Our dealers keep asking for a ready-built five-inch racing quadcopter that a club pilot can unpack and fly through video goggles, and that can also film while chasing another craft. We're a small specialist brand and the dealers do our repairs, so one broken piece must be replaceable with hand tools and a soldering iron without scrapping the rest. Plan on 1,500 a year. It's a mid-priced product: cost matters, but it has to fly well first.

Each motor should pull 14 N in bursts. I want 160 km/h flat out and ten minutes of hover without the action camera. Keep take-off mass under 800 g with the pack but without that camera. With the propellers off it should fit a 210 mm square bag pocket. It flies on dry days, 0 to 35 °C, off dusty grass. Pilots need to reach the USB-C port for settings without taking anything apart.

It has to take what pilots already own: three-blade 5.1 x 3.6 inch propellers (129.5 mm across, 5 mm bore), and six-cell 22.2 V packs of 1,480 mAh, about 72 x 38 x 38 mm and 225 g, with an XT60 plug that needs 30 N to push in. On top goes an action camera of up to 160 g on the usual hinge (3 mm fingers, 3.2 mm gaps, M5), tilted by hand. The video set is fixed by the goggles: a 33.5 x 33.5 x 13 mm unit that gives off up to 10 W, and a 20 mm wide flight camera whose tilt the pilot also sets by hand. We have mills, lathes, printers, a router and a bench for wiring. Moulding, casting, sheet metal, welding, circuit boards and surface finishing come from regular suppliers.

**Design reasoning**

**What the flying asks for**

Four motors at 14 N give 56 N. At the limit of 800 g plus a 160 g camera the craft weighs 9.4 N, so thrust is about six times weight. The load cases are 14 N up at each motor, 30 N up at the battery socket, and the action camera under full thrust. At the expected 0.88 kg that camera feels 56 / 0.88 = 64 m/s², or about 10 N.

Hover time caps the mass. At 7 N the four discs move air at about 7.4 m/s, which is 52 W of air power. With 45% overall efficiency and 12 W for electronics, the draw is about 127 W. Using 80% of the pack's 33 Wh gives 12 minutes. At 800 g it is nearer 10.7, so the frame can't be heavy.

**Spacing the rotors**

I put the motors on a 210 mm diagonal, 148.5 mm apart along each side. That leaves 148.5 - 129.5 = 19 mm between propeller tips. Cages and receiver aerial then span about 191 mm, inside the bag pocket.

**Arms that stay out of the downwash**

The usual answer is one flat arm per motor. At 12 x 3 mm in a 7 GPa laminate it would bend 14 x 73³ / (3 x 7,000 x 27) = 9.6 mm under full thrust. Made 8 mm thick it bends only 0.5 mm, but it still puts 12 mm of width in the propeller's wash.

I stand two 3 mm plates on edge instead, in a V that points at the motor. They shade 6 mm together and brace each other sideways. Each is 17 mm deep at the root and 12 mm at the tip, with triangular windows that leave chords of about 3 mm. Taking the tip's chords all the way along, each bends 7 x 73³ / (3 x 7,000 x 378) = 0.34 mm, plus some shear in the webs. Root stress is 7 x 73 / 119 = 4.3 MPa.

Neighbouring arms share a root. One M3 screw draws a clamp against both arms, with a post in front of them. At the tip, tabs locate the motor plate and cross screws pull both arms onto a wedge. A second plate below closes each cage.

**Laminate for the plates**

Arms, centre plates and cage plates are phenolic laminate. Carbon laminate is much stiffer, but it conducts, right under a bare speed controller, and costs more. Flight loads don't demand it: even tripled at a relief hole, 4.3 MPa becomes 13 MPa, against a bending strength of roughly 100 MPa. The price is a softer frame, which matters for vibration at the gyro and in crashes.

Routing needs no dedicated tool for each outline. It does ask for rounded windows, and for 1.6 mm relief holes at tabs and slots so that the shoulders seat.

**Motors for 160 km/h**

With 91.4 mm of pitch, 160 km/h needs 29,200 rpm before slip. A 1,750 rpm/V winding turns 38,850 rpm unloaded at 22.2 V. A 1,400 rpm/V winding would reach 31,080, which leaves only 6% for load and slip.

At 40 A the motor gives 5.5 mN m/A x 40 = 0.22 N m. At 28,000 rpm that is 645 W, against an ideal 292 W of air power for 14 N. Direct drive is enough.

The stator is 22 mm across and 7 mm tall, bought wound. Base and bell are turned from 7075 aluminium, the flux ring from steel and the shaft from titanium grade 2. Turning the bell's rim and shaft seat in one chucking protects the 0.2 mm air gap. Thrust pulls the shaft up, and passes through a washer at its foot into the lower 684 bearing, and from there to a land in the base. The bell is open for cooling, which dry-day use allows.

**Pack below, camera above**

A pack on top would take the action camera's place. Slung below, its centre is 32.5 mm under the middle of the arms' roots, while the camera's is 92 mm above. The pack therefore offsets about half of the camera's moment. It also means that the craft lands on its pack. A stone in the grass could pierce a cell and start a fire, so the straps also hold a skid plate under the pack, routed from 2 mm polycarbonate sheet. They run through notches in its edges, which keep it from sliding out. It weighs 6 g, which makes the craft 714 + 6 = 720 g. Drop tests have to confirm its thickness before release, and 80 g are left below 800 g if it must be thicker.

The camera's load goes from a milled finger mount down two 2 mm aluminium side plates to the upper plate, not through the cover. Tilted 58° down, the worst end of its travel, the hinge must hold about 10 N x 32 mm = 0.32 N m. I estimate 1 N m from the clamped fingers. The camera sits in a soft TPU band.

The flight camera pivots between the same side plates. Wave washers hold its angle, and stop screws in arc slots end the travel at 10° and 35°.

**Boards, heat and wiring**

The speed controller lies lowest, over three windows in the upper plate, with the flight controller above it on silicone grommets. The video unit hangs under an aluminium spine that leads heat forward to the finger mount. The satellite module lies on the spine's rear and covers part of the window over the unit's ribs.

Each motor's three leads run along a flank arm, through a polycarbonate guard, and into a side pod of the canopy. Two 3.6 mm leads join the speed controller to the XT60 socket. The receiver's aerial lead follows one of the rear left arms to a clip on their cage.

Four motors at 40 A draw 160 A. The connector takes 180 A in bursts but only 60 A continuously, and the pack would be empty in 33 s.

**Mouldings at 1,500 a year**

Canopy and tail are PA6, injection moulded. A thermoformed canopy would need its screw seats added and every side opening trimmed. Moulding asks for draft, side slides, and a nose that leans 3° so the mould can shut across the lens opening. Steel sleeves carry the clamping force of the vertical screws through the nylon.

The tail holds the battery socket, the antenna socket and the spine's rear end. Pushing in the plug loads its two screws with 30 x 35.7 / 11.4 = 94 N together.

The frame's blocks and root posts are milled, the cage posts and spacers turned. The spine and side plates are laser-cut.

**Building and repairing it**

Arms, posts and clamps go into the lower plate, the upper plate closes them, and only then are the clamps tightened. Motor plates, with motor, posts and wedge already on them, drop onto the arms' tabs, and the lower cage plates close them. Boards, tail, flight camera and spine follow, then the canopy. Action camera, propellers, pack and skid plate go on last.

To change a motor, the dealer takes off the canopy, undoes five cage screws and four motor screws, and resolders three leads. An arm is slower: the battery pad must be peeled off and thirteen thread-locked screws undone.

**Check against the brief**

- Take-off mass under 800 g: met, at 720 g.
- 210 mm pocket: met, about 191 mm.
- Propellers: size and bore met, with 19 mm between tips. The canopy's nose is the tight place, at 66.5 - 64.8 = 1.7 mm from the tips. Flex and tolerances must be worked out, and the nose narrowed if they use that up.
- Pack and video set: met. The straps close round 72 x 38 x 38 mm, the 13 mm unit has 13.6 mm between the flight controller's USB socket and the spine, and the side plates stand 20 mm apart.
- 14 N a motor, 160 km/h: to be tested, with the throttle limit working.
- Ten minutes' hover: to be tested; estimate 12.
- 30 N at the plug: to be tested on the first mouldings. Bending in the tail's 3 mm floor has to be worked out before the mould is cut.
- 160 g action camera: it fits the standard hinge; holding torque, and tilting by hand against it, to be tested.
- Flight camera set by hand: met, 10° to 35°. Fast racers often want 45° to 60°, and the canopy's brow prevents it. That would take a new brow, longer stop slots and, beyond about 50°, a finger mount cut back at its front, where the lens guard would hit it: do your pilots need it? The washers' grip under full thrust is to be tested.
- USB-C: met, through a window in the right flank, for plug bodies up to about 6.5 mm thick.
- Single-piece repair: met for frame, boards and covers, though an arm is a bench job. Missed inside the motors, whose stators and rotors are bonded and must be changed as units. A question for you: will a whole rotor, or a base with its stator, do as the smallest spare?
- Dry days, 0 to 35 °C, dusty grass: board and video unit temperatures, worst when standing still, the pack's sag at 0 °C, and dust in the open motors, to be tested. If the unit overheats, the satellite module must clear its window.
- 1,500 a year: not shown. Machine and bench hours for 12,000 arms and 6,000 motors have to be worked out.
- Mid-range price: not costed.

Other trade-offs: there is no fuse, since one would stop the motors in flight, so protection rests on the speed controller's current limits. Full throttle is for seconds only, and the pilot can't be left to count them: the flight controller reads the pack's current and, once a set burst time is used up, throttles back to 60 A. That is the connector's continuous rating, and 15 A a motor. It must do so before the XT60 connector, the leads or the motors' windings overheat. Tests at 35 °C, at 160 A and then at 60 A, have to set that time before release, and it also caps flat-out runs. Frame vibration and crash strength in phenolic need early tests, and the arms' natural frequency must first be compared with the rotors' speeds.

design.py (build123d, millimetres) builds the pieces and their assembly, and ends with product, the parts list, where each made piece names the folder of its shop programs. Its other words: bodies: what moves as one, the first standing still; joins: how the copies of a body hold; joints: a tree, each at 0 in the pose drawn; holds_by: the pair that keeps a setting, or hand, or load; stops: copies that meet at the end of a range; cables: drawn only; order: each copy with the way it comes from, and how far; show: about six seconds of the product at work; yearly: how many are made in a year; spec: the ratings, loads, sizes and flows of such a product; drives: what moves each axis; tools: tool points with their payload; balances: it walks, flies, swims or balances. Part 1 of 3:

FILE: design.py
"""Five-inch FPV racing quadcopter. The nose points to -x and the left side to -y."""
import functools
import math

from build123d import *


def sin(degrees):
    return math.sin(math.radians(degrees))


def cos(degrees):
    return math.cos(math.radians(degrees))


def tan(degrees):
    return math.tan(math.radians(degrees))


# ---------------------------------------------------------------- sizes
# Screw holes
M2, M25, M3, M5 = 2, 2.5, 3, 5
CLEAR_M2, CLEAR_M3, CLEAR_M5 = 2.2, 3.2, 5.3
CORE_M25, CORE_M3 = 2.05, 2.5
SINK_M2, SINK_M3 = 4.48, 6.72  # ISO 10642 heads
PRESS_NUT_HOLE, M2_TAP_DEPTH = 4.2, 4
RELIEF_D = 1.6  # drilled at the inside corners of tabs and slots

# Battery and the heights of the frame
BATTERY_L, BATTERY_W, BATTERY_H, BATTERY_R = 72, 38, 38, 2.5
STRAP_T, STRAP_W, STRAP_X = 1, 10, 25
SKID_T, SKID_NOTCH = 2, (11, 3, 0.8)  # the notches for the straps: length, depth, corner radius
PAD_L, PAD_W, PAD_T, PAD_R = 68, 34, 2, 4
PLATE_T, ROOT_H, TIP_H = 3, 17, 12
BELLY = STRAP_T + SKID_T + BATTERY_H + PAD_T  # underside of the lower plates
DECK = BELLY + PLATE_T  # the arms stand here
TOP = DECK + ROOT_H + PLATE_T  # top of the upper centre plate
SEAT = DECK + TIP_H + PLATE_T  # top of the motor plates
MOTOR_R = 210 / 2
MOTOR_XY = MOTOR_R * cos(45)

# Arms: two to a motor, measured along the outer face from where two neighbours' faces would meet
APEX, ARM_ANGLE, ARM_T = 40, 26, 3
ARM_START, ARM_END, TAPER = 2, 74.5, (14, 57)
TAB, TIP_TAB = (3.5, 8.5), (64.5, 68.5)  # into the centre plates, and into the motor plate, which it keeps from turning
TAB_PLAY, TAB_LEAD_IN = 0.1, 0.5
TIP_SCREW_U = 61.5
TIE_SLOT = (11.3, 9, 8, 2)  # along, up, height, width
TIP_SLOT = (57.2, 6.8, 4, 1.8)
WINDOW_R = 0.8
ARM_WINDOWS = [[(14.5, 4.2), (24, 4.2), (14.5, 14.4)], [(18.3, 13.4), (28, 3.4), (28, 12.2)],
               [(30.4, 11.9), (30.4, 3.4), (38, 11)], [(34, 4.2), (42, 4.2), (42, 12)],
               [(44.3, 4.2), (51, 4.2), (44.3, 11.4)], [(48.6, 10), (54.4, 3.6), (54.4, 9.3)]]

# Arm roots
ROOT_SCREW_R, ROOT_FACE, ROOT_TAP_DEPTH = 44, 47, 6.7
ROOT_BAR_W, ROOT_BACK, ROOT_SINK, WING_W, WING_H, WING_PROUD = 6, 41, 5.4, 11.4, 6.4, 0.3
CLAMP_BACK, CLAMP_W, CLAMP_H, CLAMP_THROAT, CLAMP_SINK = 31.8, 15, 13.5, 5, 3.8

# Motor cages, measured outward from the motor's axis
POST_D, POST_EDGE, POST_AT, CAGE_R = 6, 0.3, (7.8, 9.8), 4.3
CAGE_HEEL, CAGE_HEEL_R = (-18.5, 6.5), 3
WEDGE_SCREW_X, WEDGE_FROM, WEDGE_TO = -16, -24, -11.6
WEDGE_ANGLE, WEDGE_TAP_DEPTH = 45 - ARM_ANGLE, 6
MOTOR_PCD, SHAFT_CLEAR = 16, 7  # the 16 x 16 motor pattern: four M3, opposite holes 16 apart
CAGE_HOLLOW = (30, 1.5)  # radius and depth of the scallop in the lower plate's end
CAGE_PLATE_T, CAGE_WINDOW = 2.5, [(-11, -3.5), (4, -7), (4, 7), (-11, 3.5)]

# Centre plates: half outlines, nose first
NOSE_R = 51
UPPER_OUTLINE = [(-43, 14.5), (-33, 19), (-27, 23), (-22, 32), (-8.5, 50), (8.5, 50), (22, 32), (49.5, 11)]
LOWER_OUTLINE = [(-43, 14.5), (-33, 24), (-21, 28), (-8.5, 50), (8.5, 50), (21, 28), (33, 24), (43, 14.5)]
STACK_PITCH = 30.5  # the 30.5 x 30.5 M3 board pattern
SPACER_TAP_DEPTH = 6.5
STRAP_SLOT, UPPER_WINDOW = (12.6, 2.2), (22, 22, 4)
SWITCH_WINDOW, SWITCH_WINDOW_Y = (20, 8, 3), 19  # under each row of the speed controller's switches
LOWER_WINDOW = [(-10, 10), (10, 10), (10, 22), (5, 30), (-5, 30), (-10, 22)]
LEAD_HOLE, LEAD_GROMMET = (-22, -6.2, 6), (4, 7.6, 1)  # x, y, diameter; bore, diameter and height of the flanges

# 2207 motor, heights above its plate
FOOT_H, FOOT_R, BASE_HUB_D = 3.4, 2.7, 12.6
LEAD_ANGLE, SPLICE_WINDOW, LEAD_CLAMP = 45, (6.4, 8.9, 6.4, 0.9), (5.8, 1.7)  # window: from, to, width, radius; clamp: width, height
STATOR_D, STATOR_H, STATOR_Z, STATOR_BORE, SLOTS = 22, 7, 6, 11, 12
BEARING_BORE, BEARING_D, BEARING_W, INNER_RING_D = 4, 9, 4, 5.6  # 684ZZ
BEARING_Z, BEARING_SEAT, LAND_D = (3, 9.5), BEARING_D - 0.01, 7.8  # the seats are N7
COLUMN_TOP = BEARING_Z[1] + BEARING_W
AIR_GAP, POLES, MAGNET_W, MAGNET_H, MAGNET_PLAY = 0.2, 14, 4.4, 7.6, 0.1
RING_D, RING_BORE, RING_Z, RING_TOP, RING_LIP = 27, 24.6, 3, 16.2, (22.8, 1.4)  # the wall carries the magnets' flux below the steel's knee
BOND = 0.04  # play on the diameter of a bonded seat
BELL_RIM_Z, BELL_RIM_BORE, BELL_UNDER, BELL_TOP, SPOKES = 13.6, 22.8, 15, 18.6, 5
BELL_CROWN, BELL_FLANGE = [(5.8, BELL_TOP), (10.5, 17.8)], (26.2, 0.3)
TOOTH_Z = BELL_RIM_Z - 1.6  # the tips of the bell's teeth, which stand between the magnets
LEDGE_D, LEDGE_Z = 23.8, BELL_RIM_Z - MAGNET_H - MAGNET_PLAY  # the magnets stand on this step of the flux ring
BELL_WINDOW = [(6, -1.8), (10.8, -3.4), (11.3, 0), (10.8, 3.4), (6, 1.8)]
BELL_FORK = [(6.4, 0), (11.1, -2), (11.1, 2)]
SHAFT_SEAT_D, SHAFT_PRESS, SHAFT_SLIP, SHAFT_TOP = 5.2, 0.03, 0.01, 32
COLLAR_D, COLLAR_Z = 7, 14.3
SHAFT_BORE, SHAFT_BORE_DEPTH, SHAFT_TAP_DEPTH, SHAFT_DRILL_DEPTH = 2.5, 12, 6.5, 8.5
LEAD_D, LEAD_PITCH, LEAD_EXIT = 1.8, 1.9, (8.7, 0.9)  # 20 AWG; radius and height where the leads leave the coils

# Propeller, the standard 5.1 x 3.6 inch racing size: radius, leading and trailing edge across, their heights, thickness
HUB_D, HUB_H, HUB_BORE, HUB_DRAFT, BLADES = 12, 6.6, 5.05, 0.08, 3
BLADE_EDGE, CAMBER, SECTION_STEPS = 0.3, 0.025, [k / 6 for k in range(7)]  # thickness of the trailing edge; camber in chords
BLADE = [(4.2, 3, -3, 5.2, 1.4, 2.2), (10, 4.2, -4.2, 5.7, 0.6, 2.1), (16, 5.4, -5.9, 6, -0.4, 1.9),
         (24, 6, -7, 6.1, -0.6, 1.65), (34, 5.6, -7.1, 6.1, 0.7, 1.4), (46, 4.1, -6.7, 6.1, 2.7, 1.1),
         (56, 2.2, -6.1, 6.1, 4, 0.85), (61.5, 0.4, -5.7, 6, 4.6, 0.65), (64.5, -2.8, -5.4, 5.5, 4.9, 0.4)]

# Lead guards on the flank arms
GUARD_U, GUARD_L, GUARD_Z, GUARD_H, GUARD_T, GUARD_WALL = 38, 20.5, 7.2, 10, 3.6, 1.1

# Canopy, heights above the upper plate: corners of the facets on the right side
WALL, DRAFT, ROOF, SHOULDER, NOSE_TOP = 1.4, 0.7, 38.5, 17.5, 34.5
ROOF_F, ROOF_R = (-11, 14.6, ROOF), (14, 14.6, ROOF)
SHOULDER_F, SHOULDER_R = (-14, 24, SHOULDER), (19, 24, SHOULDER)
FLANK_FOOT, JOWL = (-14.4, 24.6, 0), (-27, 15.2, SHOULDER)
NOSE_SIDE = [(-43, 16.1, 0), (0, 16.1, 0), (0, 14.1, ROOF)]
NOSE_EDGE = [(-43, 16.1, 0), (-49, 13.6, 0), (-48.5, 12.8, 23)]
BROW, NOSE_TIP, NECK = (-35.5, NOSE_TOP), (-48.5, 23.5), [(-20.5, NOSE_TOP), (-15.5, ROOF)]
SHUT_OFF = 3  # the nose's front leans so far, since the mould's halves shut on it across the lens opening
NOSE_FRONT = [(NOSE_TIP[0] - NOSE_TIP[1] * tan(SHUT_OFF), 0), NOSE_TIP]
BACK = [(17.5, ROOF), (35, 27), (50, 15.5)]
BLADE_R, HIP, HOCK, TAIL_EDGE = (22, 20.4, SHOULDER), (35, 13.1, 27), (38.3, 18.2, 0), (50, 11, 0)
NAPE, HAUNCH = (17.5, 13.6, ROOF), [(25, 17, SHOULDER), (27, 26, 0), (37.2, 18.4, 0)]
POD_TOP, POD_FOOT = [(24, 8.4), (47.8, 5)], 50
POD_FRONT, POD_REAR, POD_LEAN = [(-15.6, 24), (-15.4, 35), (-8, POD_FOOT)], [(20.5, 24), (19, 34), (8.5, POD_FOOT)], 1.2
POD_MOUTH, POD_SEAT, POD_BOSS_D, POD_BORE = (34, 45.5), 3, 8.4, 6.2
POD_SLEEVE_D = 4.5  # the pod screws clamp the frame through steel sleeves, not through the nylon
GATE_W, GATE_GROOVE_W, GATE_GROOVE_DEPTH = 6, 3, 0.6  # the stub of the gate under the right pod's foot lies in a groove of the upper plate
GATE_GROOVE_Y = POD_FOOT - 0.5
POD_RIB_Y, POD_RIB = (32.5, 38), (-11, -4, 10, 1.5)  # ramp from, ramp to, end, height
FIN_Y, FIN, FIN_T = (-10, 0, 10), (-6, 1.5, 18, 2.3), 1.3
SEAM_W, SEAM_DEPTH, SEAM_X = 0.6, 0.35, (-42, 23)
BROW_GROOVES, BROW_PITCH, BROW_GROOVE = 7, 3.4, (-39.2, -36.2, 0.9, 0.45)  # from, to, width, depth
VENTS = [[(39.3, 19.4), (47.3, 11.6)], [(39.5, 14.6), (46.8, 7.6)], [(39.7, 9.8), (45, 4.7)]]
VENT_H = 2.2
SERVICE_WINDOW = (3.5, 14.2, 16, 10.6)  # x, z, length, height; right side only
LENS_OPENING = [(-56, 12.3), (-44, 12.3), (-40, 8)]
MOUNT_OPENING = (-33.6, -16, 12.7)
MAST_OPENING = (38, 5.6)
CHIN = [(-50.8, 12), (-43, 0)]
FRONT_SCREW, REAR_SCREW = (-25.6, 15.5, 29), (27.4, 16.9, 19.1)  # the seats of the canopy's side screws
SIDE_BOSS_D = 7

# Flight camera and its cheeks
PIVOT, CAMERA_TILT, CAMERA_RANGE = (-36.2, 13.3), 25, (10, 35)
CAMERA_W, CAMERA_BODY, LENS_UP = 20, (-6.5, 7, -6, 13), 3.2  # back, front, below and above the pivot
LENS_NECK_D, LENS_D, LENS_FROM, LENS_TO = 13, 18, 13.5, 17
LENS_RINGS = [(2.4, 0.9), (5.4, 0.4)]  # the rims of the inner lenses, drawn as grooves: radius, and height of the floor
PIVOT_SCREW_L, PIVOT_WASHER = 5, (5, 2.2, 0, 0.5)  # wave washers keep the tilt
STOP_R, STOP_L, STOP_SUNK = 6, 4, 0.3  # the stop screws stand above the pivot
BEZEL_W, BEZEL_R, BEZEL_FRONT, BEZEL_CHIN, BEZEL_LIP_D, BEZEL_BORE = 21.2, 8, 18, 9, 16.8, LENS_D - 0.4
CHEEK_T = 2
CHEEK_OUTLINE = [(-41.5, 0), (-23, 0), (-23, 20), (-16.8, 27), (-16.8, NOSE_TOP), (-33.4, NOSE_TOP), (-34.4, 26), (-41.5, 16)]
CHEEK_TAB = (-31, -26)
NOSE_BLOCK = (-36.6, -26, 5)  # from, to, height
NOSE_BLOCK_SCREW, NOSE_CROSS, NOSE_TAP_DEPTH = (-29.4, 3.3), [(-34, 3), (-28.5, 3)], 3.8

# Action camera mount: the GoPro finger standard, 3 mm fingers, 3.2 mm gaps, M5
HINGE, FINGER_T, FINGER_GAP, FINGER_R = (-24.6, 43.7), 3, 3.2, 7.2
FINGERS_W = 3 * FINGER_T + 2 * FINGER_GAP
MOUNT_BASE = [(-33, 29), (-30, 26.2), (-23, 26.2), (-23, 29), (-16.8, 29), (-16.8, 34), (-33, 34)]
MOUNT_BOSS_D, SLOT_FLOOR, FINGER_FLARE, FINGER_EDGE = 10, 34.2, 37, 0.5
MOUNT_SCREWS, SPINE_FRONT_SCREW = [(-30.2, 31.2), (-20, 31.2)], (-19.8, 2.7)
# Action camera and its holder, measured from the hinge
ACTION_X, ACTION_Z, ACTION_W, ACTION_R = (-15.4, 12.6), (12, 60.2), 68, 7
ACTION_LENS, ACTION_LENS_X, ACTION_EDGE = (31, 31), -20, (2.5, 4.5)  # the edges' radii in front and behind
HOLDER_WALL, HOLDER_Y, HOLDER_LIP_Z, HOLDER_TAB_Z, HOLDER_GRIP = 1.8, (-18.5, 19.5), 25.5, 51, 0.2
HOLDER_FOOT, HOLDER_CHIN, HOLDER_FINGER_T = 9, -18, FINGER_GAP - 0.05  # the fingers drop into the gaps, and the hinge screw clamps them
HOLDER_EDGE, CHIN_EDGE = (3, 4), 2.2  # chamfers: the band's front and rear, the chin's foot
SHUTTER, SHUTTER_H, SHUTTER_SLOPE, SHUTTER_GAP = (-2, 14, 12), 0.8, 25, 0.6  # x, y, size
FOLD_RECESS, BARB = (-1.4, 15, 39.2, 1.5), (10, 5, 0.8)  # the recess of the camera's folding fingers: x, length, width, depth; the barb in it: width, ramp, height
CHIN_SLITS = [(10, 27.4, 8, 1.6), (-18.5, 21, 9, 1.6)]  # y, z, width, height
HOOD_LIP, NIB_R, LAMP_WINDOW = 1.5, 1.7, (13.5, 54, 4.5, 1.6)  # y, z, width, height
ACTION_DOORS = [((-0.8, 34), (12.6, 12.6)), ((-1, 20), (18.5, 10))]  # centre and size of the mode button and the microphone's door
TOP_OPENINGS = [(-3.5, 1, 2.6, 2), (-8, -18.5, 1.2, 3)]  # x, y, length, width: microphone and slit
ACTION_RANGE = (-58, 60)

# Boards and units under the canopy
ESC_T, FC_T, BOARD_HOLE, GROMMET_D, GROMMET_FOOT, GROMMET_HEAD = 2, 1.6, 4, 6, 2.8, 1.5
ESC_Z, FC_Z = GROMMET_FOOT, ESC_T + GROMMET_HEAD + 2 * GROMMET_FOOT
ESC_OUTLINE = [(-21, 17.3), (-14.5, 22), (-12.8, 22), (-12.8, 26), (12.8, 26), (12.8, 22), (19, 22), (23, 18)]  # the motors' pads reach into the side pods
ESC_PHASE_X, ESC_PHASE_Y = (2, 6, 10), 24.2
ESC_BATTERY_PAD, ESC_PLUS_HOLE, ESC_CAP_HOLE = (18.2, 7.7), 2.5, (21.3, 2.5, 0.9)
FC_SIZE, FC_R, FC_USB = 37, 3, (3, 15)
USB_SHELL, USB_MOUTH, USB_DEPTH = (8.94, 3.16), (8.34, 2.56), 7.3  # USB-C, in line with the service window
SH_PITCH, SH_DEPTH, SH_H = 1, 5, 2.9  # JST SH sockets with their plugs
VIDEO_X, VIDEO_Z, VIDEO_SIZE, VIDEO_H, VIDEO_PITCH = 2.3, 14.5, 33.5, 13, 25.5  # M2 on a 25.5 square
SPINE_Z, SPINE_T, SPINE_REAR_SCREW = VIDEO_Z + VIDEO_H, 1.5, (25.6, 6)
SPINE_WINDOW = (20.6, 25, 3)  # over the video unit's cooling ribs
GPS_X, GPS_SIZE, GPS_H, GPS_LEAD_X, RECEIVER = 13.5, 18, 5, 20.8, (18, 11, 4)
CAP_D, CAP_L, CAP_X, CAP_Z, CAP_LEG_D = 10, 20, 24, 6.1, 0.6

# Tail: it carries the canopy's rear screws, the antenna socket and the battery socket
TAIL_FLOOR, TAIL_SCREW, TAIL_FOOT = POD_SEAT, (35, 12), [(23.6, 15.8), (37, 15.8), (50.5, 7.9)]  # its screws have sleeves like the pods'
PILLAR_X, PILLAR_Y, PILLAR_TOP = (23.6, 31.2), (9.2, 13.2), 21.6
ARCH_TOP, BRIDGE_FRONT, BRIDGE_TOP, DECK_W, DECK_HALF = 23.5, 22.4, [(11.6, SPINE_Z - 2), (9.5, SPINE_Z)], 10.8, 5.2
PILLAR_INSERT, SMALL_INSERT = (4, 4), (3, 3)  # heat-set inserts, M3 and M2: diameter and length
TAIL_X, TAIL_BOTTOM, TAIL_WAIST, TAIL_TOP, TAIL_ROOF = (50.4, 68.3), -10.3, 2, (14.3, 11.6), 1.3
TAIL_HALF_W = {"bottom": (10.4, 5.4), "waist": (9.4, 4.6), "top": (9.8, 4.8)}
TAIL_GROOVES, TAIL_GROOVE = (9.6, 6.9, 4.2, -1, -3.7, -6.4), (59, 7.8, 7.4, 1)  # heights; x, y, length, height
TAIL_CORNER, TAIL_CORE = (0.8, 1.4), [(51.7, 6), (55, 6), (55, 6.8), (51.7, 7.8)]
XT60_L, XT60_W, XT60_X, XT60_H, XT60_NOSE = 15.6, 8.1, 59.3, 16.5, 7  # the XT60 plug's section
XT60_RECESS = (-6, 3, 7.6, 11.6, 0.5)  # the finger recess in each of its flats: from, to, foot, top, depth
XT60_PITCH, XT60_CUP = 7.2, (4.4, 4)  # its solder cups: diameter and height
SOCKET_PLAY, SOCKET_SCREW_X, SOCKET_SCREW_L, CUP_ROOM_D = 0.05, 54.6, 4, 6
LEAD_ROOM = [(TAIL_X[0], 7.3), (56, 6.2)]  # half widths
MAST_FOOT, MAST_RAKE = (43.3, 21.3), 21.5
SMA_THREAD, SMA_PITCH, SMA_HOLE, SMA_AF, SMA_DECK = 6.35, 25.4 / 36, 6.4, 8, (-4, -2)  # SMA, 1/4-36
SMA_BODY, SMA_WALL_H, SMA_PLAY = (7, 7, 3.4), 2.4, 0.1  # three walls under the deck keep the square body from turning
POWER_LEAD_D, SIGNAL_D, SIGNAL_BEND = 3.6, 0.7, 2.4

# Receiver aerial clip on the rear left cage
CLIP_D, CLIP_H, EAR_X, EAR_AF, EAR_T, EAR_HOLE, AERIAL_D, AERIAL_SLEEVE_D = 8, 11.6, 14.2, 10.4, 2.2, 3.6, 1.2, 4


# ---------------------------------------------------------------- shared sketches
def outline(points):
    """A polygon where it is drawn, facing up whichever way round its corners are given."""
    area = sum(a[0] * b[1] - b[0] * a[1] for a, b in zip(points, [*points[1:], points[0]]))
    return Face(Wire.make_polygon([(*p, 0) for p in (points if area > 0 else points[::-1])]))


def both_sides(half):
    return [*half, *[(x, -y) for x, y in reversed(half)]]


def both_sides_y(half):
    return [*half, *[(-y, z) for y, z in reversed(half)]]


def rounded(points, radius):
    face = outline(points)
    return face.fillet_2d(radius, face.vertices())


def turned(point, angle):
    return (point[0] * cos(angle) - point[1] * sin(angle), point[0] * sin(angle) + point[1] * cos(angle))


def side_plane(y):
    """Sketches in x and z at y; they extrude toward -y."""
    return Plane.XZ.offset(-y)


def prism(points, y0, y1):
    """A side profile drawn out from y0 to y1."""
    with BuildPart() as part:
        with BuildSketch(side_plane(y1)):
            add(outline(points))
        extrude(amount=y1 - y0)
    return part.part


def spun(profile):
    """A profile of radii and heights, revolved about z."""
    with BuildPart() as part:
        with BuildSketch(Plane.XZ):
            add(outline(profile))
        revolve(axis=Axis.Z)
    return part.part


UP = (Align.CENTER, Align.CENTER, Align.MIN)
DOWN = (Align.CENTER, Align.CENTER, Align.MAX)
QUARTERS = (0, 90, 180, 270)
STACK_HOLES = [(sx * STACK_PITCH / 2, sy * STACK_PITCH / 2) for sx in (-1, 1) for sy in (-1, 1)]
VIDEO_HOLES = [(VIDEO_X + sx * VIDEO_PITCH / 2, sy * VIDEO_PITCH / 2) for sx in (-1, 1) for sy in (-1, 1)]
POSTS = both_sides([POST_AT])
MOTOR_HOLES = [turned((MOTOR_PCD / 2, 0), a) for a in QUARTERS]


def on_arm(u, depth, hand=1):
    """Plan position of a point u along an arm of the rear root and depth behind its outer face."""
    return (APEX + u * sin(ARM_ANGLE) - depth * cos(ARM_ANGLE), hand * (u * cos(ARM_ANGLE) + depth * sin(ARM_ANGLE)))


def in_cage(u, depth):
    """The same point, measured from the motor's axis: outward and across."""
    x, y = turned(on_arm(u, depth), -45)
    return (x - MOTOR_R, -y)


def tab_slot(start, end):
    """Corners of the slot for an arm's tab: along the arm, and behind its outer face."""
    return (start - TAB_PLAY, -TAB_PLAY), (end + TAB_PLAY, -TAB_PLAY), (end + TAB_PLAY, ARM_T + TAB_PLAY), (start - TAB_PLAY, ARM_T + TAB_PLAY)


ARM_SLOTS = [[turned(on_arm(u, depth, hand), a) for u, depth in tab_slot(*TAB)] for a in QUARTERS for hand in (1, -1)]
TIP_SLOTS = [[(x, side * y) for corner in tab_slot(*TIP_TAB) for x, y in [in_cage(*corner)]] for side in (1, -1)]
CHEEK_SLOTS = [[(x, side * y) for x, y in ((CHEEK_TAB[0] - TAB_PLAY, CAMERA_W / 2 - TAB_PLAY), (CHEEK_TAB[1] + TAB_PLAY, CAMERA_W / 2 - TAB_PLAY),
                                           (CHEEK_TAB[1] + TAB_PLAY, CAMERA_W / 2 + CHEEK_T + TAB_PLAY), (CHEEK_TAB[0] - TAB_PLAY, CAMERA_W / 2 + CHEEK_T + TAB_PLAY))]
               for side in (1, -1)]
ROOT_HOLES = [turned((ROOT_SCREW_R, 0), a) for a in QUARTERS]
PRESS_NUTS = both_sides([NOSE_BLOCK_SCREW, TAIL_SCREW])


def reliefs(corners, toward):
    """Centres of the relief holes: a little off each corner, toward the open side."""
    centres = []
    for corner in corners:
        way = (Vector(*toward) - Vector(*corner)).normalized() * 0.2
        centres.append((corner[0] + way.X, corner[1] + way.Y))
    return centres


def slot_reliefs(slots):
    return [centre for slot in slots for centre in reliefs(slot, (sum(p[0] for p in slot) / 4, sum(p[1] for p in slot) / 4))]


# ---------------------------------------------------------------- laminate plates
def tab(span, foot, way):
    """Corners of a chamfered tab that stands through a plate, up (1) or down (-1), in anticlockwise order."""
    (start, end), tip = span, foot + way * PLATE_T
    neck = tip - way * TAB_LEAD_IN
    return [(start, foot), (start, neck), (start + TAB_LEAD_IN, tip), (end - TAB_LEAD_IN, tip), (end, neck), (end, foot)][::-way]


ARM_RELIEFS = [*[(u, z) for u in TAB for z in (0, ROOT_H)], *[(u, TIP_H) for u in TIP_TAB]]
ARM_OUTLINE = [(ARM_START, 0), *tab(TAB, 0, -1), (ARM_END, 0), (ARM_END, TIP_H), *tab(TIP_TAB, TIP_H, 1), (TAPER[1], TIP_H), (TAPER[0], ROOT_H), *tab(TAB, ROOT_H, 1), (ARM_START, ROOT_H)]


def arm_windows():
    with BuildSketch() as windows:
        for corners in ARM_WINDOWS:
            add(rounded(corners, WINDOW_R))
        for u, z, height, width in (TIE_SLOT, TIP_SLOT):
            with Locations((u, z)):
                SlotOverall(height, width, rotation=90)
    return windows.sketch


def make_arm():
    with BuildPart() as arm:
        with BuildSketch():
            add(outline(ARM_OUTLINE))
            add(arm_windows(), mode=Mode.SUBTRACT)
        extrude(amount=ARM_T)
        with Locations(*ARM_RELIEFS):
            Hole(RELIEF_D / 2)
        with Locations((TIP_SCREW_U, TIP_H / 2)):
            Hole(CLEAR_M3 / 2)
    return arm.part


def cage_outline(hollow_end):
    """Round corners about the posts and at the heel; the lower plate's outer end is hollowed."""
    flare = math.degrees(math.atan2(POST_AT[1] + CAGE_R - CAGE_HEEL[1] - CAGE_HEEL_R, POST_AT[0] - CAGE_HEEL[0]))
    end, heel = POST_AT[0] + CAGE_R, CAGE_HEEL[0] - CAGE_HEEL_R
    corners = [(end, POST_AT[1] + CAGE_R / tan(45 - flare / 2)), (heel, CAGE_HEEL[1] + CAGE_HEEL_R * tan(45 - flare / 2))]
    with BuildSketch() as plan:
        add(outline(both_sides(corners)))
        fillet(plan.vertices().group_by(Axis.X)[0], CAGE_HEEL_R)
        fillet(plan.vertices().group_by(Axis.X)[-1], CAGE_R)
        if hollow_end:
            with Locations((end + CAGE_HOLLOW[0] - CAGE_HOLLOW[1], 0)):
                Circle(CAGE_HOLLOW[0], mode=Mode.SUBTRACT)
    return plan.sketch


def make_motor_plate():
    with BuildPart() as plate:
        with BuildSketch():
            add(cage_outline(False))
            for slot in TIP_SLOTS:
                add(outline(slot), mode=Mode.SUBTRACT)
        extrude(amount=PLATE_T)
        Hole(SHAFT_CLEAR / 2)
        with Locations(*slot_reliefs(TIP_SLOTS)):
            Hole(RELIEF_D / 2)
        with Locations(*POSTS, (WEDGE_SCREW_X, 0)):
            Hole(CLEAR_M3 / 2)
        with Locations(Plane.XY.reverse()), Locations(*MOTOR_HOLES):
            CounterSinkHole(CLEAR_M3 / 2, SINK_M3 / 2, counter_sink_angle=90)
    return plate.part


def cage_window():
    return rounded(CAGE_WINDOW, 2)


def make_cage_plate():
    with BuildPart() as plate:
        with BuildSketch():
            add(cage_outline(True))
            add(cage_window(), mode=Mode.SUBTRACT)
        extrude(amount=CAGE_PLATE_T)
        with Locations(Plane.XY.reverse()), Locations(*POSTS, (WEDGE_SCREW_X, 0)):
            CounterSinkHole(CLEAR_M3 / 2, SINK_M3 / 2, counter_sink_angle=90)
    return plate.part


def centre_outline(half, round_tail):
    with BuildSketch() as plan:
        with BuildLine():
            right, left = Polyline(*half), Polyline(*[(x, -y) for x, y in half])
            ThreePointArc(right @ 0, (-NOSE_R, 0), left @ 0)
            if round_tail:
                ThreePointArc(right @ 1, (NOSE_R, 0), left @ 1)
            else:
                Line(right @ 1, left @ 1)
        make_face()
    return plan.sketch


def lower_windows():
    """Strap slots, and a lightening window behind each flank root."""
    with BuildSketch() as windows:
        with GridLocations(2 * STRAP_X, BATTERY_W + STRAP_SLOT[1], 2, 2):
            SlotOverall(*STRAP_SLOT)
        for side in (1, -1):
            add(rounded([(x, side * y) for x, y in LOWER_WINDOW], 2))
    return windows.sketch


def make_lower_plate():
    with BuildPart() as plate:
        with BuildSketch():
            add(centre_outline(LOWER_OUTLINE, True))
            add(lower_windows(), mode=Mode.SUBTRACT)
            for slot in ARM_SLOTS:
                add(outline(slot), mode=Mode.SUBTRACT)
        extrude(amount=PLATE_T)
        with Locations(*slot_reliefs(ARM_SLOTS)):
            Hole(RELIEF_D / 2)
        with Locations(*ROOT_HOLES):
            Hole(CLEAR_M3 / 2)
        with Locations(Plane.XY.reverse()), Locations(*STACK_HOLES):
            CounterSinkHole(CLEAR_M3 / 2, SINK_M3 / 2, counter_sink_angle=90)
    return plate.part


def upper_windows():
    """Cooling air reaches the speed controller from below, and the receiver's wires come up through a grommet."""
    with BuildSketch() as windows:
        RectangleRounded(*UPPER_WINDOW)
        with GridLocations(0, 2 * SWITCH_WINDOW_Y, 1, 2):
            RectangleRounded(*SWITCH_WINDOW)
        with Locations(LEAD_HOLE[:2]):
            Circle(LEAD_HOLE[2] / 2)
    return windows.sketch


def make_upper_plate():
    with BuildPart() as plate:
        with BuildSketch():
            add(centre_outline(UPPER_OUTLINE, False))
            add(upper_windows(), mode=Mode.SUBTRACT)
            for slot in ARM_SLOTS + CHEEK_SLOTS:
                add(outline(slot), mode=Mode.SUBTRACT)
        extrude(amount=PLATE_T)
        with Locations(*slot_reliefs(ARM_SLOTS + CHEEK_SLOTS)):
            Hole(RELIEF_D / 2)
        with Locations(*ROOT_HOLES[1:], *STACK_HOLES):
            Hole(CLEAR_M3 / 2)
        with Locations((*ROOT_HOLES[0], PLATE_T)):
            CounterSinkHole(CLEAR_M3 / 2, SINK_M3 / 2, counter_sink_angle=90)  # flush under the tail
        with Locations(*PRESS_NUTS):
            Hole(PRESS_NUT_HOLE / 2)
        with BuildSketch(Plane.XY.offset(PLATE_T)), Locations((0, GATE_GROOVE_Y)):
            SlotCenterToCenter(GATE_W, GATE_GROOVE_W)
        extrude(amount=-GATE_GROOVE_DEPTH, mode=Mode.SUBTRACT)
    return plate.part


# ---------------------------------------------------------------- aluminium plates
def on_camera(forward, up, tilt=CAMERA_TILT):
    """Side position of a point of the flight camera."""
    return (PIVOT[0] - forward * cos(tilt) + up * sin(tilt), PIVOT[1] + forward * sin(tilt) + up * cos(tilt))


def cheek_slot():
    """The camera's stop screw runs in this arc, whose ends limit the tilt."""
    low, high = CAMERA_RANGE
    with BuildSketch() as slot:
        SlotArc(Edge.make_three_point_arc(*[(*on_camera(0, STOP_R, tilt), 0) for tilt in (low + 1, (low + high) / 2, high - 1)]), CLEAR_M2)
    return slot.sketch


def cheek_blank():
    """Side plate of the flight camera, which carries the action camera's mount."""
    with BuildSketch() as blank:
        add(outline([CHEEK_OUTLINE[0], *tab(CHEEK_TAB, 0, -1), *CHEEK_OUTLINE[1:]]))
        add(cheek_slot(), mode=Mode.SUBTRACT)
        with Locations(PIVOT, *MOUNT_SCREWS, *NOSE_CROSS):
            Circle(CLEAR_M2 / 2, mode=Mode.SUBTRACT)
        with Locations((FRONT_SCREW[0], FRONT_SCREW[2])):
            Circle(CLEAR_M3 / 2, mode=Mode.SUBTRACT)
    return blank.sketch


def cheek(outside):
    """Lies flat, x along the aircraft and y up; the countersinks are on the face named."""
    with BuildPart() as plate:
        extrude(cheek_blank(), amount=CHEEK_T)
        with Locations(*[Location((x, z, CHEEK_T)) if outside == "top" else Location((x, z, 0), (180, 0, 0)) for x, z in MOUNT_SCREWS]):
            CounterSinkHole(CLEAR_M2 / 2, SINK_M2 / 2, counter_sink_angle=90)
    return plate.part


def make_left_cheek():
    return cheek("top")


def make_right_cheek():
    return cheek("bottom")


def spine_blank():
    """The spine joins mount and tail, and leads the heat of the video unit under it to the mount's fingers in the airstream. The satellite module lies on its rear end."""
    front, rear, edge = VIDEO_X - VIDEO_PITCH / 2, VIDEO_X + VIDEO_PITCH / 2, VIDEO_PITCH / 2 + 2.7
    with BuildSketch() as blank:
        add(rounded(both_sides([(-22.6, 7), (-16, 7), (front - 2.4, edge), (rear + 2.4, edge), (rear + 5, 9), (SPINE_REAR_SCREW[0] + 3, 9)]), 1.6))
        with Locations((VIDEO_X, 0)):
            RectangleRounded(*SPINE_WINDOW, mode=Mode.SUBTRACT)
        with Locations((GPS_LEAD_X, 0)):
            SlotOverall(9, 3, rotation=90, mode=Mode.SUBTRACT)
        with Locations(*VIDEO_HOLES, *both_sides([SPINE_FRONT_SCREW, SPINE_REAR_SCREW])):
            Circle(CLEAR_M2 / 2, mode=Mode.SUBTRACT)
    return blank.sketch


def make_spine():
    with BuildPart() as spine:
        extrude(spine_blank(), amount=SPINE_T)
    return spine.part


# ---------------------------------------------------------------- aluminium frame pieces
def tube(outer, bore, length, edge=0.3):
    with BuildPart() as part:
        Cylinder(outer / 2, length, align=UP)
        chamfer(part.edges().filter_by(GeomType.CIRCLE), edge)
        Hole(bore / 2)
    return part.part


def make_cage_post():
    return tube(POST_D, M3, TIP_H, POST_EDGE)


def make_stack_spacer():
    """Stands between the centre plates, tapped at both ends."""
    with BuildPart() as spacer:
        add(tube(POST_D, CORE_M3, ROOT_H, POST_EDGE))
        with Locations((0, 0, 0), (0, 0, ROOT_H)):
            Cylinder(M3 / 2, 2 * SPACER_TAP_DEPTH, mode=Mode.SUBTRACT)
    return spacer.part


def wedge_half_width(x):
    at, across = in_cage(TIP_SCREW_U, ARM_T)
    return across + (at - x) * tan(WEDGE_ANGLE)


def wedge_outline():
    return rounded(both_sides([(x, wedge_half_width(x)) for x in (WEDGE_FROM, WEDGE_TO)]), 0.8)


def wedge_holes():
    """Mouth and direction of the two holes for the arms' cross screws."""
    x, y = in_cage(TIP_SCREW_U, ARM_T)
    return [((x, side * y, TIP_H / 2), (-sin(WEDGE_ANGLE), -side * cos(WEDGE_ANGLE), 0)) for side in (1, -1)]


def make_tip_wedge():
    with BuildPart() as wedge:
        extrude(wedge_outline(), amount=TIP_H)
        with Locations((WEDGE_SCREW_X, 0)):
            Hole(M3 / 2)
        for mouth, way in wedge_holes():
            with Locations(Plane(mouth, z_dir=way)):
                Cylinder(M3 / 2, WEDGE_TAP_DEPTH, align=UP, mode=Mode.SUBTRACT)
    return wedge.part


def root_face(y):
    """How far out an arm's outer face lies, y beside the root's middle."""
    return APEX + y * tan(ARM_ANGLE)


ROOT_HEEL = (ROOT_BACK, (ROOT_BACK - APEX) / tan(ARM_ANGLE))
ROOT_BAR = both_sides([ROOT_HEEL, (root_face(ROOT_BAR_W / 2), ROOT_BAR_W / 2), (ROOT_FACE - 1.1, ROOT_BAR_W / 2), (ROOT_FACE, ROOT_BAR_W / 2 - 1.1)])
ROOT_WINGS = both_sides([ROOT_HEEL, (root_face(WING_W / 2), WING_W / 2), (ROOT_FACE + WING_PROUD, WING_W / 2)])


def make_root_post():
    """Stands between the centre plates in the V of two arms."""
    with BuildPart() as post:
        extrude(outline(ROOT_BAR), amount=ROOT_H)
        with BuildSketch(Plane.XY.offset((ROOT_H - WING_H) / 2)):
            add(outline(ROOT_WINGS))
        extrude(amount=WING_H)
        with Locations((ROOT_SCREW_R, 0)):
            Hole(CORE_M3 / 2)
        with Locations((ROOT_SCREW_R, 0, 0), (ROOT_SCREW_R, 0, ROOT_H)):
            Cylinder(M3 / 2, 2 * ROOT_TAP_DEPTH, mode=Mode.SUBTRACT)
        with Locations(Plane((ROOT_FACE, 0, ROOT_H / 2), z_dir=(1, 0, 0))):
            Hole(CLEAR_M3 / 2)
        with Locations(Plane((ROOT_BACK, 0, ROOT_H / 2), z_dir=(-1, 0, 0))):
            CounterSinkHole(CLEAR_M3 / 2, ROOT_SINK / 2, 2, counter_sink_angle=90)  # takes off the thin lips at the V's point
    return post.part


CLAMP_OUTLINE = both_sides([(CLAMP_BACK, 3.5), (root_face(CLAMP_W / 2) - ARM_T / cos(ARM_ANGLE) - 2.5, CLAMP_W / 2),
                            *[(root_face(y) - ARM_T / cos(ARM_ANGLE), y) for y in (CLAMP_W / 2, CLAMP_THROAT / 2)]])
CLAMP_FACE = CLAMP_OUTLINE[3][0]


def make_root_clamp():
    """It stands on the lower plate, and the cross screw draws it against the backs of two arms."""
    with BuildPart() as clamp:
        extrude(outline(CLAMP_OUTLINE), amount=CLAMP_H)
        with Locations(Plane((CLAMP_FACE, 0, ROOT_H / 2), z_dir=(1, 0, 0))):
            CounterSinkHole(M3 / 2, CLAMP_SINK / 2, counter_sink_angle=90)
    return clamp.part


def nose_block_outline():
    return rounded(both_sides([(x, CAMERA_W / 2) for x in NOSE_BLOCK[:2]]), 1)


def make_nose_block():
    with BuildPart() as block:
        extrude(nose_block_outline(), amount=NOSE_BLOCK[2])
        with Locations(*both_sides([NOSE_BLOCK_SCREW])):
            Hole(CLEAR_M3 / 2)
        with Locations(*[Plane((x, side * CAMERA_W / 2, z), z_dir=(0, side, 0)) for x, z in NOSE_CROSS for side in (1, -1)]):
            Hole(M2 / 2, NOSE_TAP_DEPTH)
    return block.part


def finger_profile():
    front, rear = HINGE[0] - FINGER_R, HINGE[0] + FINGER_R
    with BuildSketch() as profile:
        with Locations(HINGE):
            Circle(FINGER_R)
        add(outline([*MOUNT_BASE[:-3:-1], (rear, FINGER_FLARE), (rear, HINGE[1]), (front, HINGE[1]), (front, FINGER_FLARE)]))
    return profile.sketch


FINGER_SLOTS = [side * (FINGER_T + FINGER_GAP) / 2 for side in (1, -1)]


def make_finger_mount():
    """Three fingers; the right one has the boss that the hinge screw is threaded into."""
    with BuildPart() as mount:
        add(prism(MOUNT_BASE, -CAMERA_W / 2, CAMERA_W / 2))
        with BuildSketch(side_plane(FINGERS_W / 2)):
            add(finger_profile())
        extrude(amount=FINGERS_W)
        with BuildSketch(side_plane(CAMERA_W / 2)), Locations(HINGE):
            Circle(MOUNT_BOSS_D / 2)
        extrude(amount=(CAMERA_W - FINGERS_W) / 2)
        flanks = [face for face in mount.faces().filter_by(Plane.XZ) if face.center().Z > FINGER_FLARE]
        chamfer([edge for face in flanks for edge in face.outer_wire().edges() if edge.center().Z > FINGER_FLARE], FINGER_EDGE)
        with Locations(*[(HINGE[0], y, SLOT_FLOOR) for y in FINGER_SLOTS]):
            Box(3 * FINGER_R, FINGER_GAP, 3 * FINGER_R, align=UP, mode=Mode.SUBTRACT)
        with Locations(side_plane(-FINGERS_W / 2)):
            with Locations(HINGE):
                Hole(CLEAR_M5 / 2, FINGERS_W - FINGER_T - 1)
                Hole(M5 / 2, CAMERA_W)
        with Locations(side_plane(0)):
            with Locations((FRONT_SCREW[0], FRONT_SCREW[2])):
                Hole(M3 / 2, CAMERA_W)
        with Locations(*[Plane((x, side * CAMERA_W / 2, z), z_dir=(0, side, 0)) for x, z in MOUNT_SCREWS for side in (1, -1)]):
            Hole(M2 / 2, M2_TAP_DEPTH)
        with Locations(*[(x, y, SPINE_Z + SPINE_T) for x, y in both_sides([SPINE_FRONT_SCREW])]):
            Cylinder(M2 / 2, SLOT_FLOOR - SPINE_Z - SPINE_T, align=UP, mode=Mode.SUBTRACT)
    return mount.part


# ---------------------------------------------------------------- motor
def base_outline():
    with BuildSketch() as plan:
        Circle(BASE_HUB_D / 2)
        for angle in (0, 90):
            SlotCenterToCenter(MOTOR_PCD, 2 * FOOT_R, rotation=angle)
        with BuildLine():
            bridge = CenterArc((0, 0), MOTOR_PCD / 2 + FOOT_R, 0, 90)
            Polyline(bridge @ 1, (0, 0), bridge @ 0)
        make_face()
        fillet([v for v in plan.vertices() if abs(math.hypot(v.X, v.Y) - BASE_HUB_D / 2) < 0.01 and min(abs(v.X), abs(v.Y)) > 1], 1.6)
    return plan.sketch


def splice_window():
    inner, outer, width, radius = SPLICE_WINDOW
    return rounded([turned(p, LEAD_ANGLE) for p in both_sides([(inner, width / 2), (outer, width / 2)])], radius)


COLUMN_D = STATOR_BORE - BOND
LEAD_IN = 0.3
BASE_PROFILE = [(BEARING_SEAT / 2 + LEAD_IN, 0), (BASE_HUB_D / 2, 0), (BASE_HUB_D / 2, STATOR_Z), (COLUMN_D / 2, STATOR_Z), (COLUMN_D / 2, COLUMN_TOP - LEAD_IN),
                (COLUMN_D / 2 - LEAD_IN, COLUMN_TOP), (BEARING_SEAT / 2 + LEAD_IN, COLUMN_TOP), (BEARING_SEAT / 2, COLUMN_TOP - LEAD_IN), (BEARING_SEAT / 2, BEARING_Z[1]),
                (LAND_D / 2, BEARING_Z[1]), (LAND_D / 2, BEARING_Z[0] + BEARING_W), (BEARING_SEAT / 2, BEARING_Z[0] + BEARING_W), (BEARING_SEAT / 2, LEAD_IN)]


def make_motor_base():
    """Four tapped feet, and a column whose two bearing seats end on a land. A bridge between two feet clamps the leads on the motor plate, clear of the rotor."""
    with BuildPart() as base:
        extrude(base_outline(), amount=FOOT_H)
        Hole(BASE_HUB_D / 2 - 1)
        add(spun(BASE_PROFILE))
        with Locations(*MOTOR_HOLES):
            Hole(M3 / 2)
        extrude(splice_window(), amount=FOOT_H, mode=Mode.SUBTRACT)
        with Locations(Rot(0, 0, LEAD_ANGLE)), Locations((MOTOR_PCD / 2 + FOOT_R, 0, 0)):
            Box(2 * FOOT_R, *LEAD_CLAMP, align=UP, mode=Mode.SUBTRACT)
    return base.part


YOKE_D, TOOTH_W, SHOE_T, SLOT_MOUTH = 13.2, 1.7, 0.7, 1.3


def make_stator_core():
    with BuildPart() as core:
        with BuildSketch(Plane.XY.offset(STATOR_Z)):
            Circle(STATOR_D / 2)
            Circle(STATOR_D / 2 - SHOE_T, mode=Mode.SUBTRACT)
            with PolarLocations(STATOR_D / 2, SLOTS, 180 / SLOTS):
                Rectangle(3, SLOT_MOUTH, mode=Mode.SUBTRACT)
            with PolarLocations((STATOR_D + YOKE_D) / 4 - 0.4, SLOTS):
                Rectangle((STATOR_D - YOKE_D) / 2, TOOTH_W)
            Circle(YOKE_D / 2)
            Circle(STATOR_BORE / 2, mode=Mode.SUBTRACT)
        extrude(amount=STATOR_H)
    return core.part


def make_stator_winding():
    """Twelve coils, their links under the stack, and the sleeved splice from which the three leads leave."""
    with BuildPart() as coil:
        for radius, build in ((6.8, 0.85), (10, 1.45)):
            with BuildSketch(Plane.YZ.offset(radius)), Locations((0, STATOR_Z + STATOR_H / 2)):
                RectangleRounded(TOOTH_W + 2 * build, STATOR_H + 2 * build, build + 0.4)
        loft()
        with Locations((8, 0, STATOR_Z + STATOR_H / 2)):
            Box(6, TOOTH_W, STATOR_H, mode=Mode.SUBTRACT)
    with BuildPart() as winding:
        with PolarLocations(0, SLOTS):
            add(coil.part)
        add(spun([(7, 4.5), (8.2, 4.5), (8.2, 5.4), (7, 5.4)]))
        with Locations(Rot(0, 0, LEAD_ANGLE)), Locations((LEAD_EXIT[0], 0, 0.1)):
            Box(1.8, 3 * LEAD_PITCH - 0.1, 4.6, align=(Align.MAX, Align.CENTER, Align.MIN))
    return winding.part


def make_bearing_outer():
    return tube(BEARING_D, INNER_RING_D + 0.4, BEARING_W)


def make_bearing_inner():
    return spun([(BEARING_BORE / 2, 0), (INNER_RING_D / 2, 0), (INNER_RING_D / 2, BEARING_W), (BEARING_BORE / 2, BEARING_W)])


def make_magnet():
    with BuildPart() as magnet:
        with BuildSketch(Plane.XY.offset(BELL_RIM_Z)):
            Circle((RING_BORE - BOND) / 2)
            Circle(STATOR_D / 2 + AIR_GAP, mode=Mode.SUBTRACT)
            Rectangle(RING_BORE, MAGNET_W, align=(Align.MIN, Align.CENTER), mode=Mode.INTERSECT)
        extrude(amount=-MAGNET_H)
    return magnet.part


RING_OUTSIDE = [(RING_D / 2 - 1, RING_Z), (RING_D / 2, RING_Z + 1.2), (RING_D / 2, RING_TOP - 1), (RING_D / 2 - 0.35, RING_TOP)]
RING_INSIDE = [(RING_BORE / 2 + 0.15, RING_TOP), (RING_BORE / 2, RING_TOP - 0.3), (RING_BORE / 2, LEDGE_Z), (LEDGE_D / 2, LEDGE_Z), (LEDGE_D / 2, RING_Z + RING_LIP[1]),
               (RING_LIP[0] / 2, RING_Z + RING_LIP[1]), (RING_LIP[0] / 2, RING_Z)]


def make_flux_ring():
    """The lip takes the dab of epoxy putty with which the finished rotor is balanced."""
    return spun(RING_OUTSIDE + RING_INSIDE)


BELL_D = RING_BORE - BOND


def bell_windows():
    with BuildSketch() as windows:
        with PolarLocations(0, SPOKES):
            add(rounded(BELL_WINDOW, 1))
        with PolarLocations(0, SPOKES, 180 / SPOKES):
            add(rounded(BELL_FORK, WINDOW_R))
    return windows.sketch


BELL_RIM = [(BELL_D / 2 - LEAD_IN, TOOTH_Z), (BELL_D / 2, TOOTH_Z + LEAD_IN), (BELL_D / 2, RING_TOP), (BELL_FLANGE[0] / 2, RING_TOP), (BELL_FLANGE[0] / 2, RING_TOP + BELL_FLANGE[1])]
NOTCH_W = MAGNET_W + MAGNET_PLAY


def make_bell():
    """Five forked spokes between the propeller's seat and the rim, which is bonded in the flux ring down to its flange. A notch in the rim places each magnet."""
    with BuildPart() as bell:
        add(spun([(SHAFT_SEAT_D / 2, BELL_UNDER + LEAD_IN), (SHAFT_SEAT_D / 2 + LEAD_IN, BELL_UNDER), (BELL_RIM_BORE / 2, BELL_UNDER), (BELL_RIM_BORE / 2, TOOTH_Z),
                  *BELL_RIM, *BELL_CROWN[::-1], (SHAFT_SEAT_D / 2, BELL_TOP)]))
        extrude(bell_windows(), amount=BELL_TOP, mode=Mode.SUBTRACT)
        with BuildSketch(Plane.XY.offset(BELL_RIM_Z)), PolarLocations(BELL_D / 2, POLES):
            Rectangle(4, NOTCH_W)
        extrude(amount=TOOTH_Z - BELL_RIM_Z, mode=Mode.SUBTRACT)
    return bell.part


SHAFT_D, SHAFT_FOOT, SHAFT_SEAT_TOP, SHAFT_THREAD_END = BEARING_BORE - SHAFT_SLIP, BEARING_Z[0], BELL_TOP - 0.3, BELL_TOP + 3

def make_shaft():
    """Pressed into the bell from below up to its collar; M5 above, M2.5 inside its foot. Its journal slides in the bearings, so the O-ring preloads them and the rotor lifts off by hand."""
    seat = (SHAFT_SEAT_D + SHAFT_PRESS) / 2
    with BuildPart() as shaft:
        add(spun([(0, SHAFT_FOOT), (SHAFT_D / 2 - 0.2, SHAFT_FOOT), (SHAFT_D / 2, SHAFT_FOOT + 0.2), (SHAFT_D / 2, COLLAR_Z), (COLLAR_D / 2, COLLAR_Z),
                  (COLLAR_D / 2, BELL_UNDER), (seat, BELL_UNDER), (seat, SHAFT_SEAT_TOP - 0.3), (M5 / 2, SHAFT_SEAT_TOP), (M5 / 2, SHAFT_TOP - 0.5),
                  (M5 / 2 - 0.5, SHAFT_TOP), (0, SHAFT_TOP)]))
        with Locations((0, 0, SHAFT_TOP)):
            Hole(SHAFT_BORE / 2, SHAFT_BORE_DEPTH)
        with Locations((0, 0, SHAFT_FOOT)):
            Cylinder(M25 / 2, SHAFT_TAP_DEPTH, align=UP, mode=Mode.SUBTRACT)
            Cylinder(CORE_M25 / 2, SHAFT_DRILL_DEPTH, align=UP, mode=Mode.SUBTRACT)
    return shaft.part


# ---------------------------------------------------------------- propellers
def blade_curves(station, hand):
    """Points of an aerofoil's upper and lower face, from its round nose back. It is thickest at a third of its chord."""
    radius, lead, trail, high, low, thick = station
    upper, lower = [], []
    for step in SECTION_STEPS:
        s = step ** 2
        depth = (thick - BLADE_EDGE / 3) * 1.5 * math.sqrt(3 * s) * (1 - s) + BLADE_EDGE * s
        y, z = hand * (lead + (trail - lead) * s), high + (low - high) * s + 4 * CAMBER * (lead - trail) * s * (1 - s)
        upper.append(Vector(radius, y, z + depth / 2))
        lower.append(Vector(radius, y, z - depth / 2))
    return upper, lower


def section_curve(points):
    return Edge.make_spline(points, parameters=SECTION_STEPS)


def propeller(hand):
    """hand 1 turns anticlockwise seen from above. The bore is the M5 shaft's."""
    sections = []
    for station in BLADE:
        upper, lower = blade_curves(station, hand)
        sections.append(Face(Wire([section_curve(upper), Edge.make_line(upper[-1], lower[-1]), section_curve(lower)])))
    with BuildPart() as blade:
        loft(sections)
    with BuildPart() as screw:
        add(spun([(0, 0), (HUB_D / 2 - HUB_DRAFT / 2, 0), (HUB_D / 2, HUB_H / 2), (HUB_D / 2 - HUB_DRAFT / 2, HUB_H), (0, HUB_H)]))
        with PolarLocations(0, BLADES):
            add(blade.part)
        Cone(HUB_BORE / 2 + HUB_DRAFT, HUB_BORE / 2, HUB_H, align=UP, mode=Mode.SUBTRACT)
    return screw.part


def make_propeller_ccw():
    return propeller(1)


def make_propeller_cw():
    return propeller(-1)


# ---------------------------------------------------------------- canopy
def facet(a, b, c, inside):
    plane = Plane(a, z_dir=(Vector(b) - Vector(a)).cross(Vector(c) - Vector(a)))
    return plane if plane.z_dir.dot(Vector(a) - Vector(inside)) > 0 else plane.reverse()


def slope(a, b):
    """Three corners of a face that runs across the aircraft through two side positions."""
    return (a[0], 0, a[1]), (b[0], 0, b[1]), (b[0], 1, b[1])


def faceted(inside, facets, inset=0.0, paired=True):
    """A convex body: a block trimmed by planes through three corners each, on both sides if paired."""
    with BuildPart() as body:
        with Locations((0, 0, -1 if inset else 0)):
            Box(140, 120, 60, align=UP)
        for corners in facets:
            for side in (1, -1) if paired else (1,):
                plane = facet(*[(x, side * y, z) for x, y, z in corners], inside)
                split(bisect_by=plane.offset(-inset), keep=Keep.BOTTOM)
    return body.part


def pod_end(a, b):
    lean = POD_LEAN if a[0] < 0 else -POD_LEAN
    return (*a, 0), (*b, 0), (b[0] + lean, b[1], POD_TOP[0][1])


def pod_top(y):
    (y0, z0), (y1, z1) = POD_TOP
    return z0 + (z1 - z0) * (y - y0) / (y1 - y0)


@functools.cache
def canopy_body(inset):
    """The canopy as one solid, or with an inset the room under it: cabin, neck, nose, back, haunches and side pods."""
    roof = slope((0, ROOF), (1, ROOF))
    flanks = [(ROOF_F, ROOF_R, SHOULDER_F), (SHOULDER_F, SHOULDER_R, FLANK_FOOT)]
    tail = BACK[-1][0] + 2 * inset
    with BuildPart() as body:
        add(faceted((0, 0, 10), [roof, *flanks, (ROOF_F, SHOULDER_F, JOWL), (SHOULDER_F, JOWL, FLANK_FOOT), (ROOF_R, SHOULDER_R, BLADE_R),
                                 (SHOULDER_R, BLADE_R, (SHOULDER_R[0] + 6, FLANK_FOOT[1], 0)), slope(*NECK), slope(*BACK[:2]), slope((-30, 0), (-30, 1))], inset))
        add(faceted((-15, 0, 10), [roof, NOSE_SIDE, slope(*NECK), slope((-8, 0), (-8, 1)), slope((-30, 0), (-30, 1))], inset))
        add(faceted((-30, 0, 10), [slope((0, NOSE_TOP), (1, NOSE_TOP)), NOSE_SIDE, NOSE_EDGE, slope(BROW, NOSE_TIP),
                                   slope(*NOSE_FRONT), slope((-12, 0), (-12, 1))], inset))
        add(faceted((25, 0, 10), [roof, slope(*BACK[:2]), slope(*BACK[1:]), (NAPE, HIP, HOCK), (HIP, HOCK, TAIL_EDGE),
                                  slope((14, 0), (14, 1)), slope((tail, BACK[-1][1]), (tail + 0.3, 0))], inset))
        add(faceted((20, 0, 5), [HAUNCH, flanks[1], slope((HOCK[0] + 1, 0), (HOCK[0] + 1, 1)), slope((17, 0), (17, 1)), slope((0, SHOULDER + 3), (1, SHOULDER + 3))], inset))
        (y0, z0), (y1, z1) = POD_TOP
        add(faceted((0, 0, 2), [((0, y0, z0), (0, y1, z1), (1, y1, z1)), ((0, y1, z1), (1, y1, z1), (0, POD_FOOT, 0)),
                                *[pod_end(a, b) for end in (POD_FRONT, POD_REAR) for a, b in zip(end, end[1:])]], inset))
    return body.part


def upright(half, bottom, top):
    """An opening cut from below, whose walls lean in for the mould."""
    with BuildPart() as cutter:
        with BuildSketch(Plane.XY.offset(bottom)):
            add(outline(both_sides([(x, y + (top - bottom) * tan(DRAFT)) for x, y in half])))
        extrude(amount=top - bottom, taper=DRAFT)
    return cutter.part


@functools.cache
def canopy_skin():
    """The outside, with all that the mould's upper half forms."""
    ramp, knee, end, height = FIN
    with BuildPart() as skin:
        add(canopy_body(0))
        for y in FIN_Y:
            add(prism([(ramp, ROOF), (knee, ROOF + height), (end, ROOF + height), (end + 9, ROOF - 6.4), (knee, ROOF - 1)], y - FIN_T / 2, y + FIN_T / 2))
        ramp, knee, end, height = POD_RIB
        for y in [side * y for y in POD_RIB_Y for side in (1, -1)]:
            z = pod_top(abs(y))
            add(prism([(ramp, z - 0.4), (end + 0.6, z - 0.4), (end, z + height), (knee, z + height)], y - FIN_T / 2, y + FIN_T / 2))
        x0, x1, width, depth = BROW_GROOVE
        brow = [(x, NOSE_TOP + (x - BROW[0]) * (NOSE_TOP - NOSE_TIP[1]) / (BROW[0] - NOSE_TIP[0])) for x in (x0, x1)]
        for k in range(BROW_GROOVES):
            y = (k - (BROW_GROOVES - 1) / 2) * BROW_PITCH
            add(prism([*[(x, z - depth) for x, z in brow], *[(x, z + 1) for x, z in brow[::-1]]], y - width / 2, y + width / 2), mode=Mode.SUBTRACT)
        with Locations(*[(0, side * ROOT_SCREW_R, POD_SEAT) for side in (1, -1)]):
            Cylinder(POD_BORE / 2, 5, align=UP, mode=Mode.SUBTRACT)
    return skin.part


@functools.cache
def canopy_hollow():
    """The room and the openings, which the mould's core forms."""
    with BuildPart() as hollow:
        add(canopy_body(WALL))
        add(upright(LENS_OPENING, -1, NOSE_TOP))
        add(upright([(MOUNT_OPENING[0], MOUNT_OPENING[2]), (MOUNT_OPENING[1], MOUNT_OPENING[2])], NOSE_TOP - 3, ROOF + 1))
        add(upright([(MAST_OPENING[0], MAST_OPENING[1] - 2), (MAST_OPENING[0] + 2, MAST_OPENING[1]), (55, MAST_OPENING[1])], 12, BACK[1][1]))
        add(prism([*CHIN, (CHIN[1][0], -1), (CHIN[0][0], -1)], -20, 20))
        inner, outer = POD_MOUTH
        for side in (1, -1):
            mouth = [(inner - 0.5, -1), (outer + 1.8, -1), (outer, pod_top(outer) - WALL - 0.05), (inner, pod_top(inner) - WALL - 0.05)]
            with BuildSketch(Plane.YZ):
                add(outline([(side * y, z) for y, z in mouth]))
            extrude(amount=POD_REAR[0][0], both=True)
        for side in (1, -1):
            with Locations((0, side * ROOT_SCREW_R, 0)):
                Cone(POD_BOSS_D / 2 - 0.1, POD_BOSS_D / 2 + 0.1, 7, align=UP, mode=Mode.SUBTRACT)
                Cylinder(POD_SLEEVE_D / 2 + 0.15, POD_SEAT + 0.5, align=UP)
            # pads behind the side screws, which bear on the cheeks and on the tail's pillars
            for (x, _, z), face, top in ((FRONT_SCREW, CAMERA_W / 2 + CHEEK_T, NOSE_TOP + 1), (REAR_SCREW, PILLAR_Y[1], REAR_SCREW[2] + 9)):
                with BuildSketch(side_plane(side * face)), Locations((x, z)):
                    Circle(SIDE_BOSS_D / 2 - 0.6)
                    Rectangle(SIDE_BOSS_D - 1.2, top - z, align=(Align.CENTER, Align.MIN))
                extrude(amount=-side * 4.5, mode=Mode.SUBTRACT)
    return hollow.part
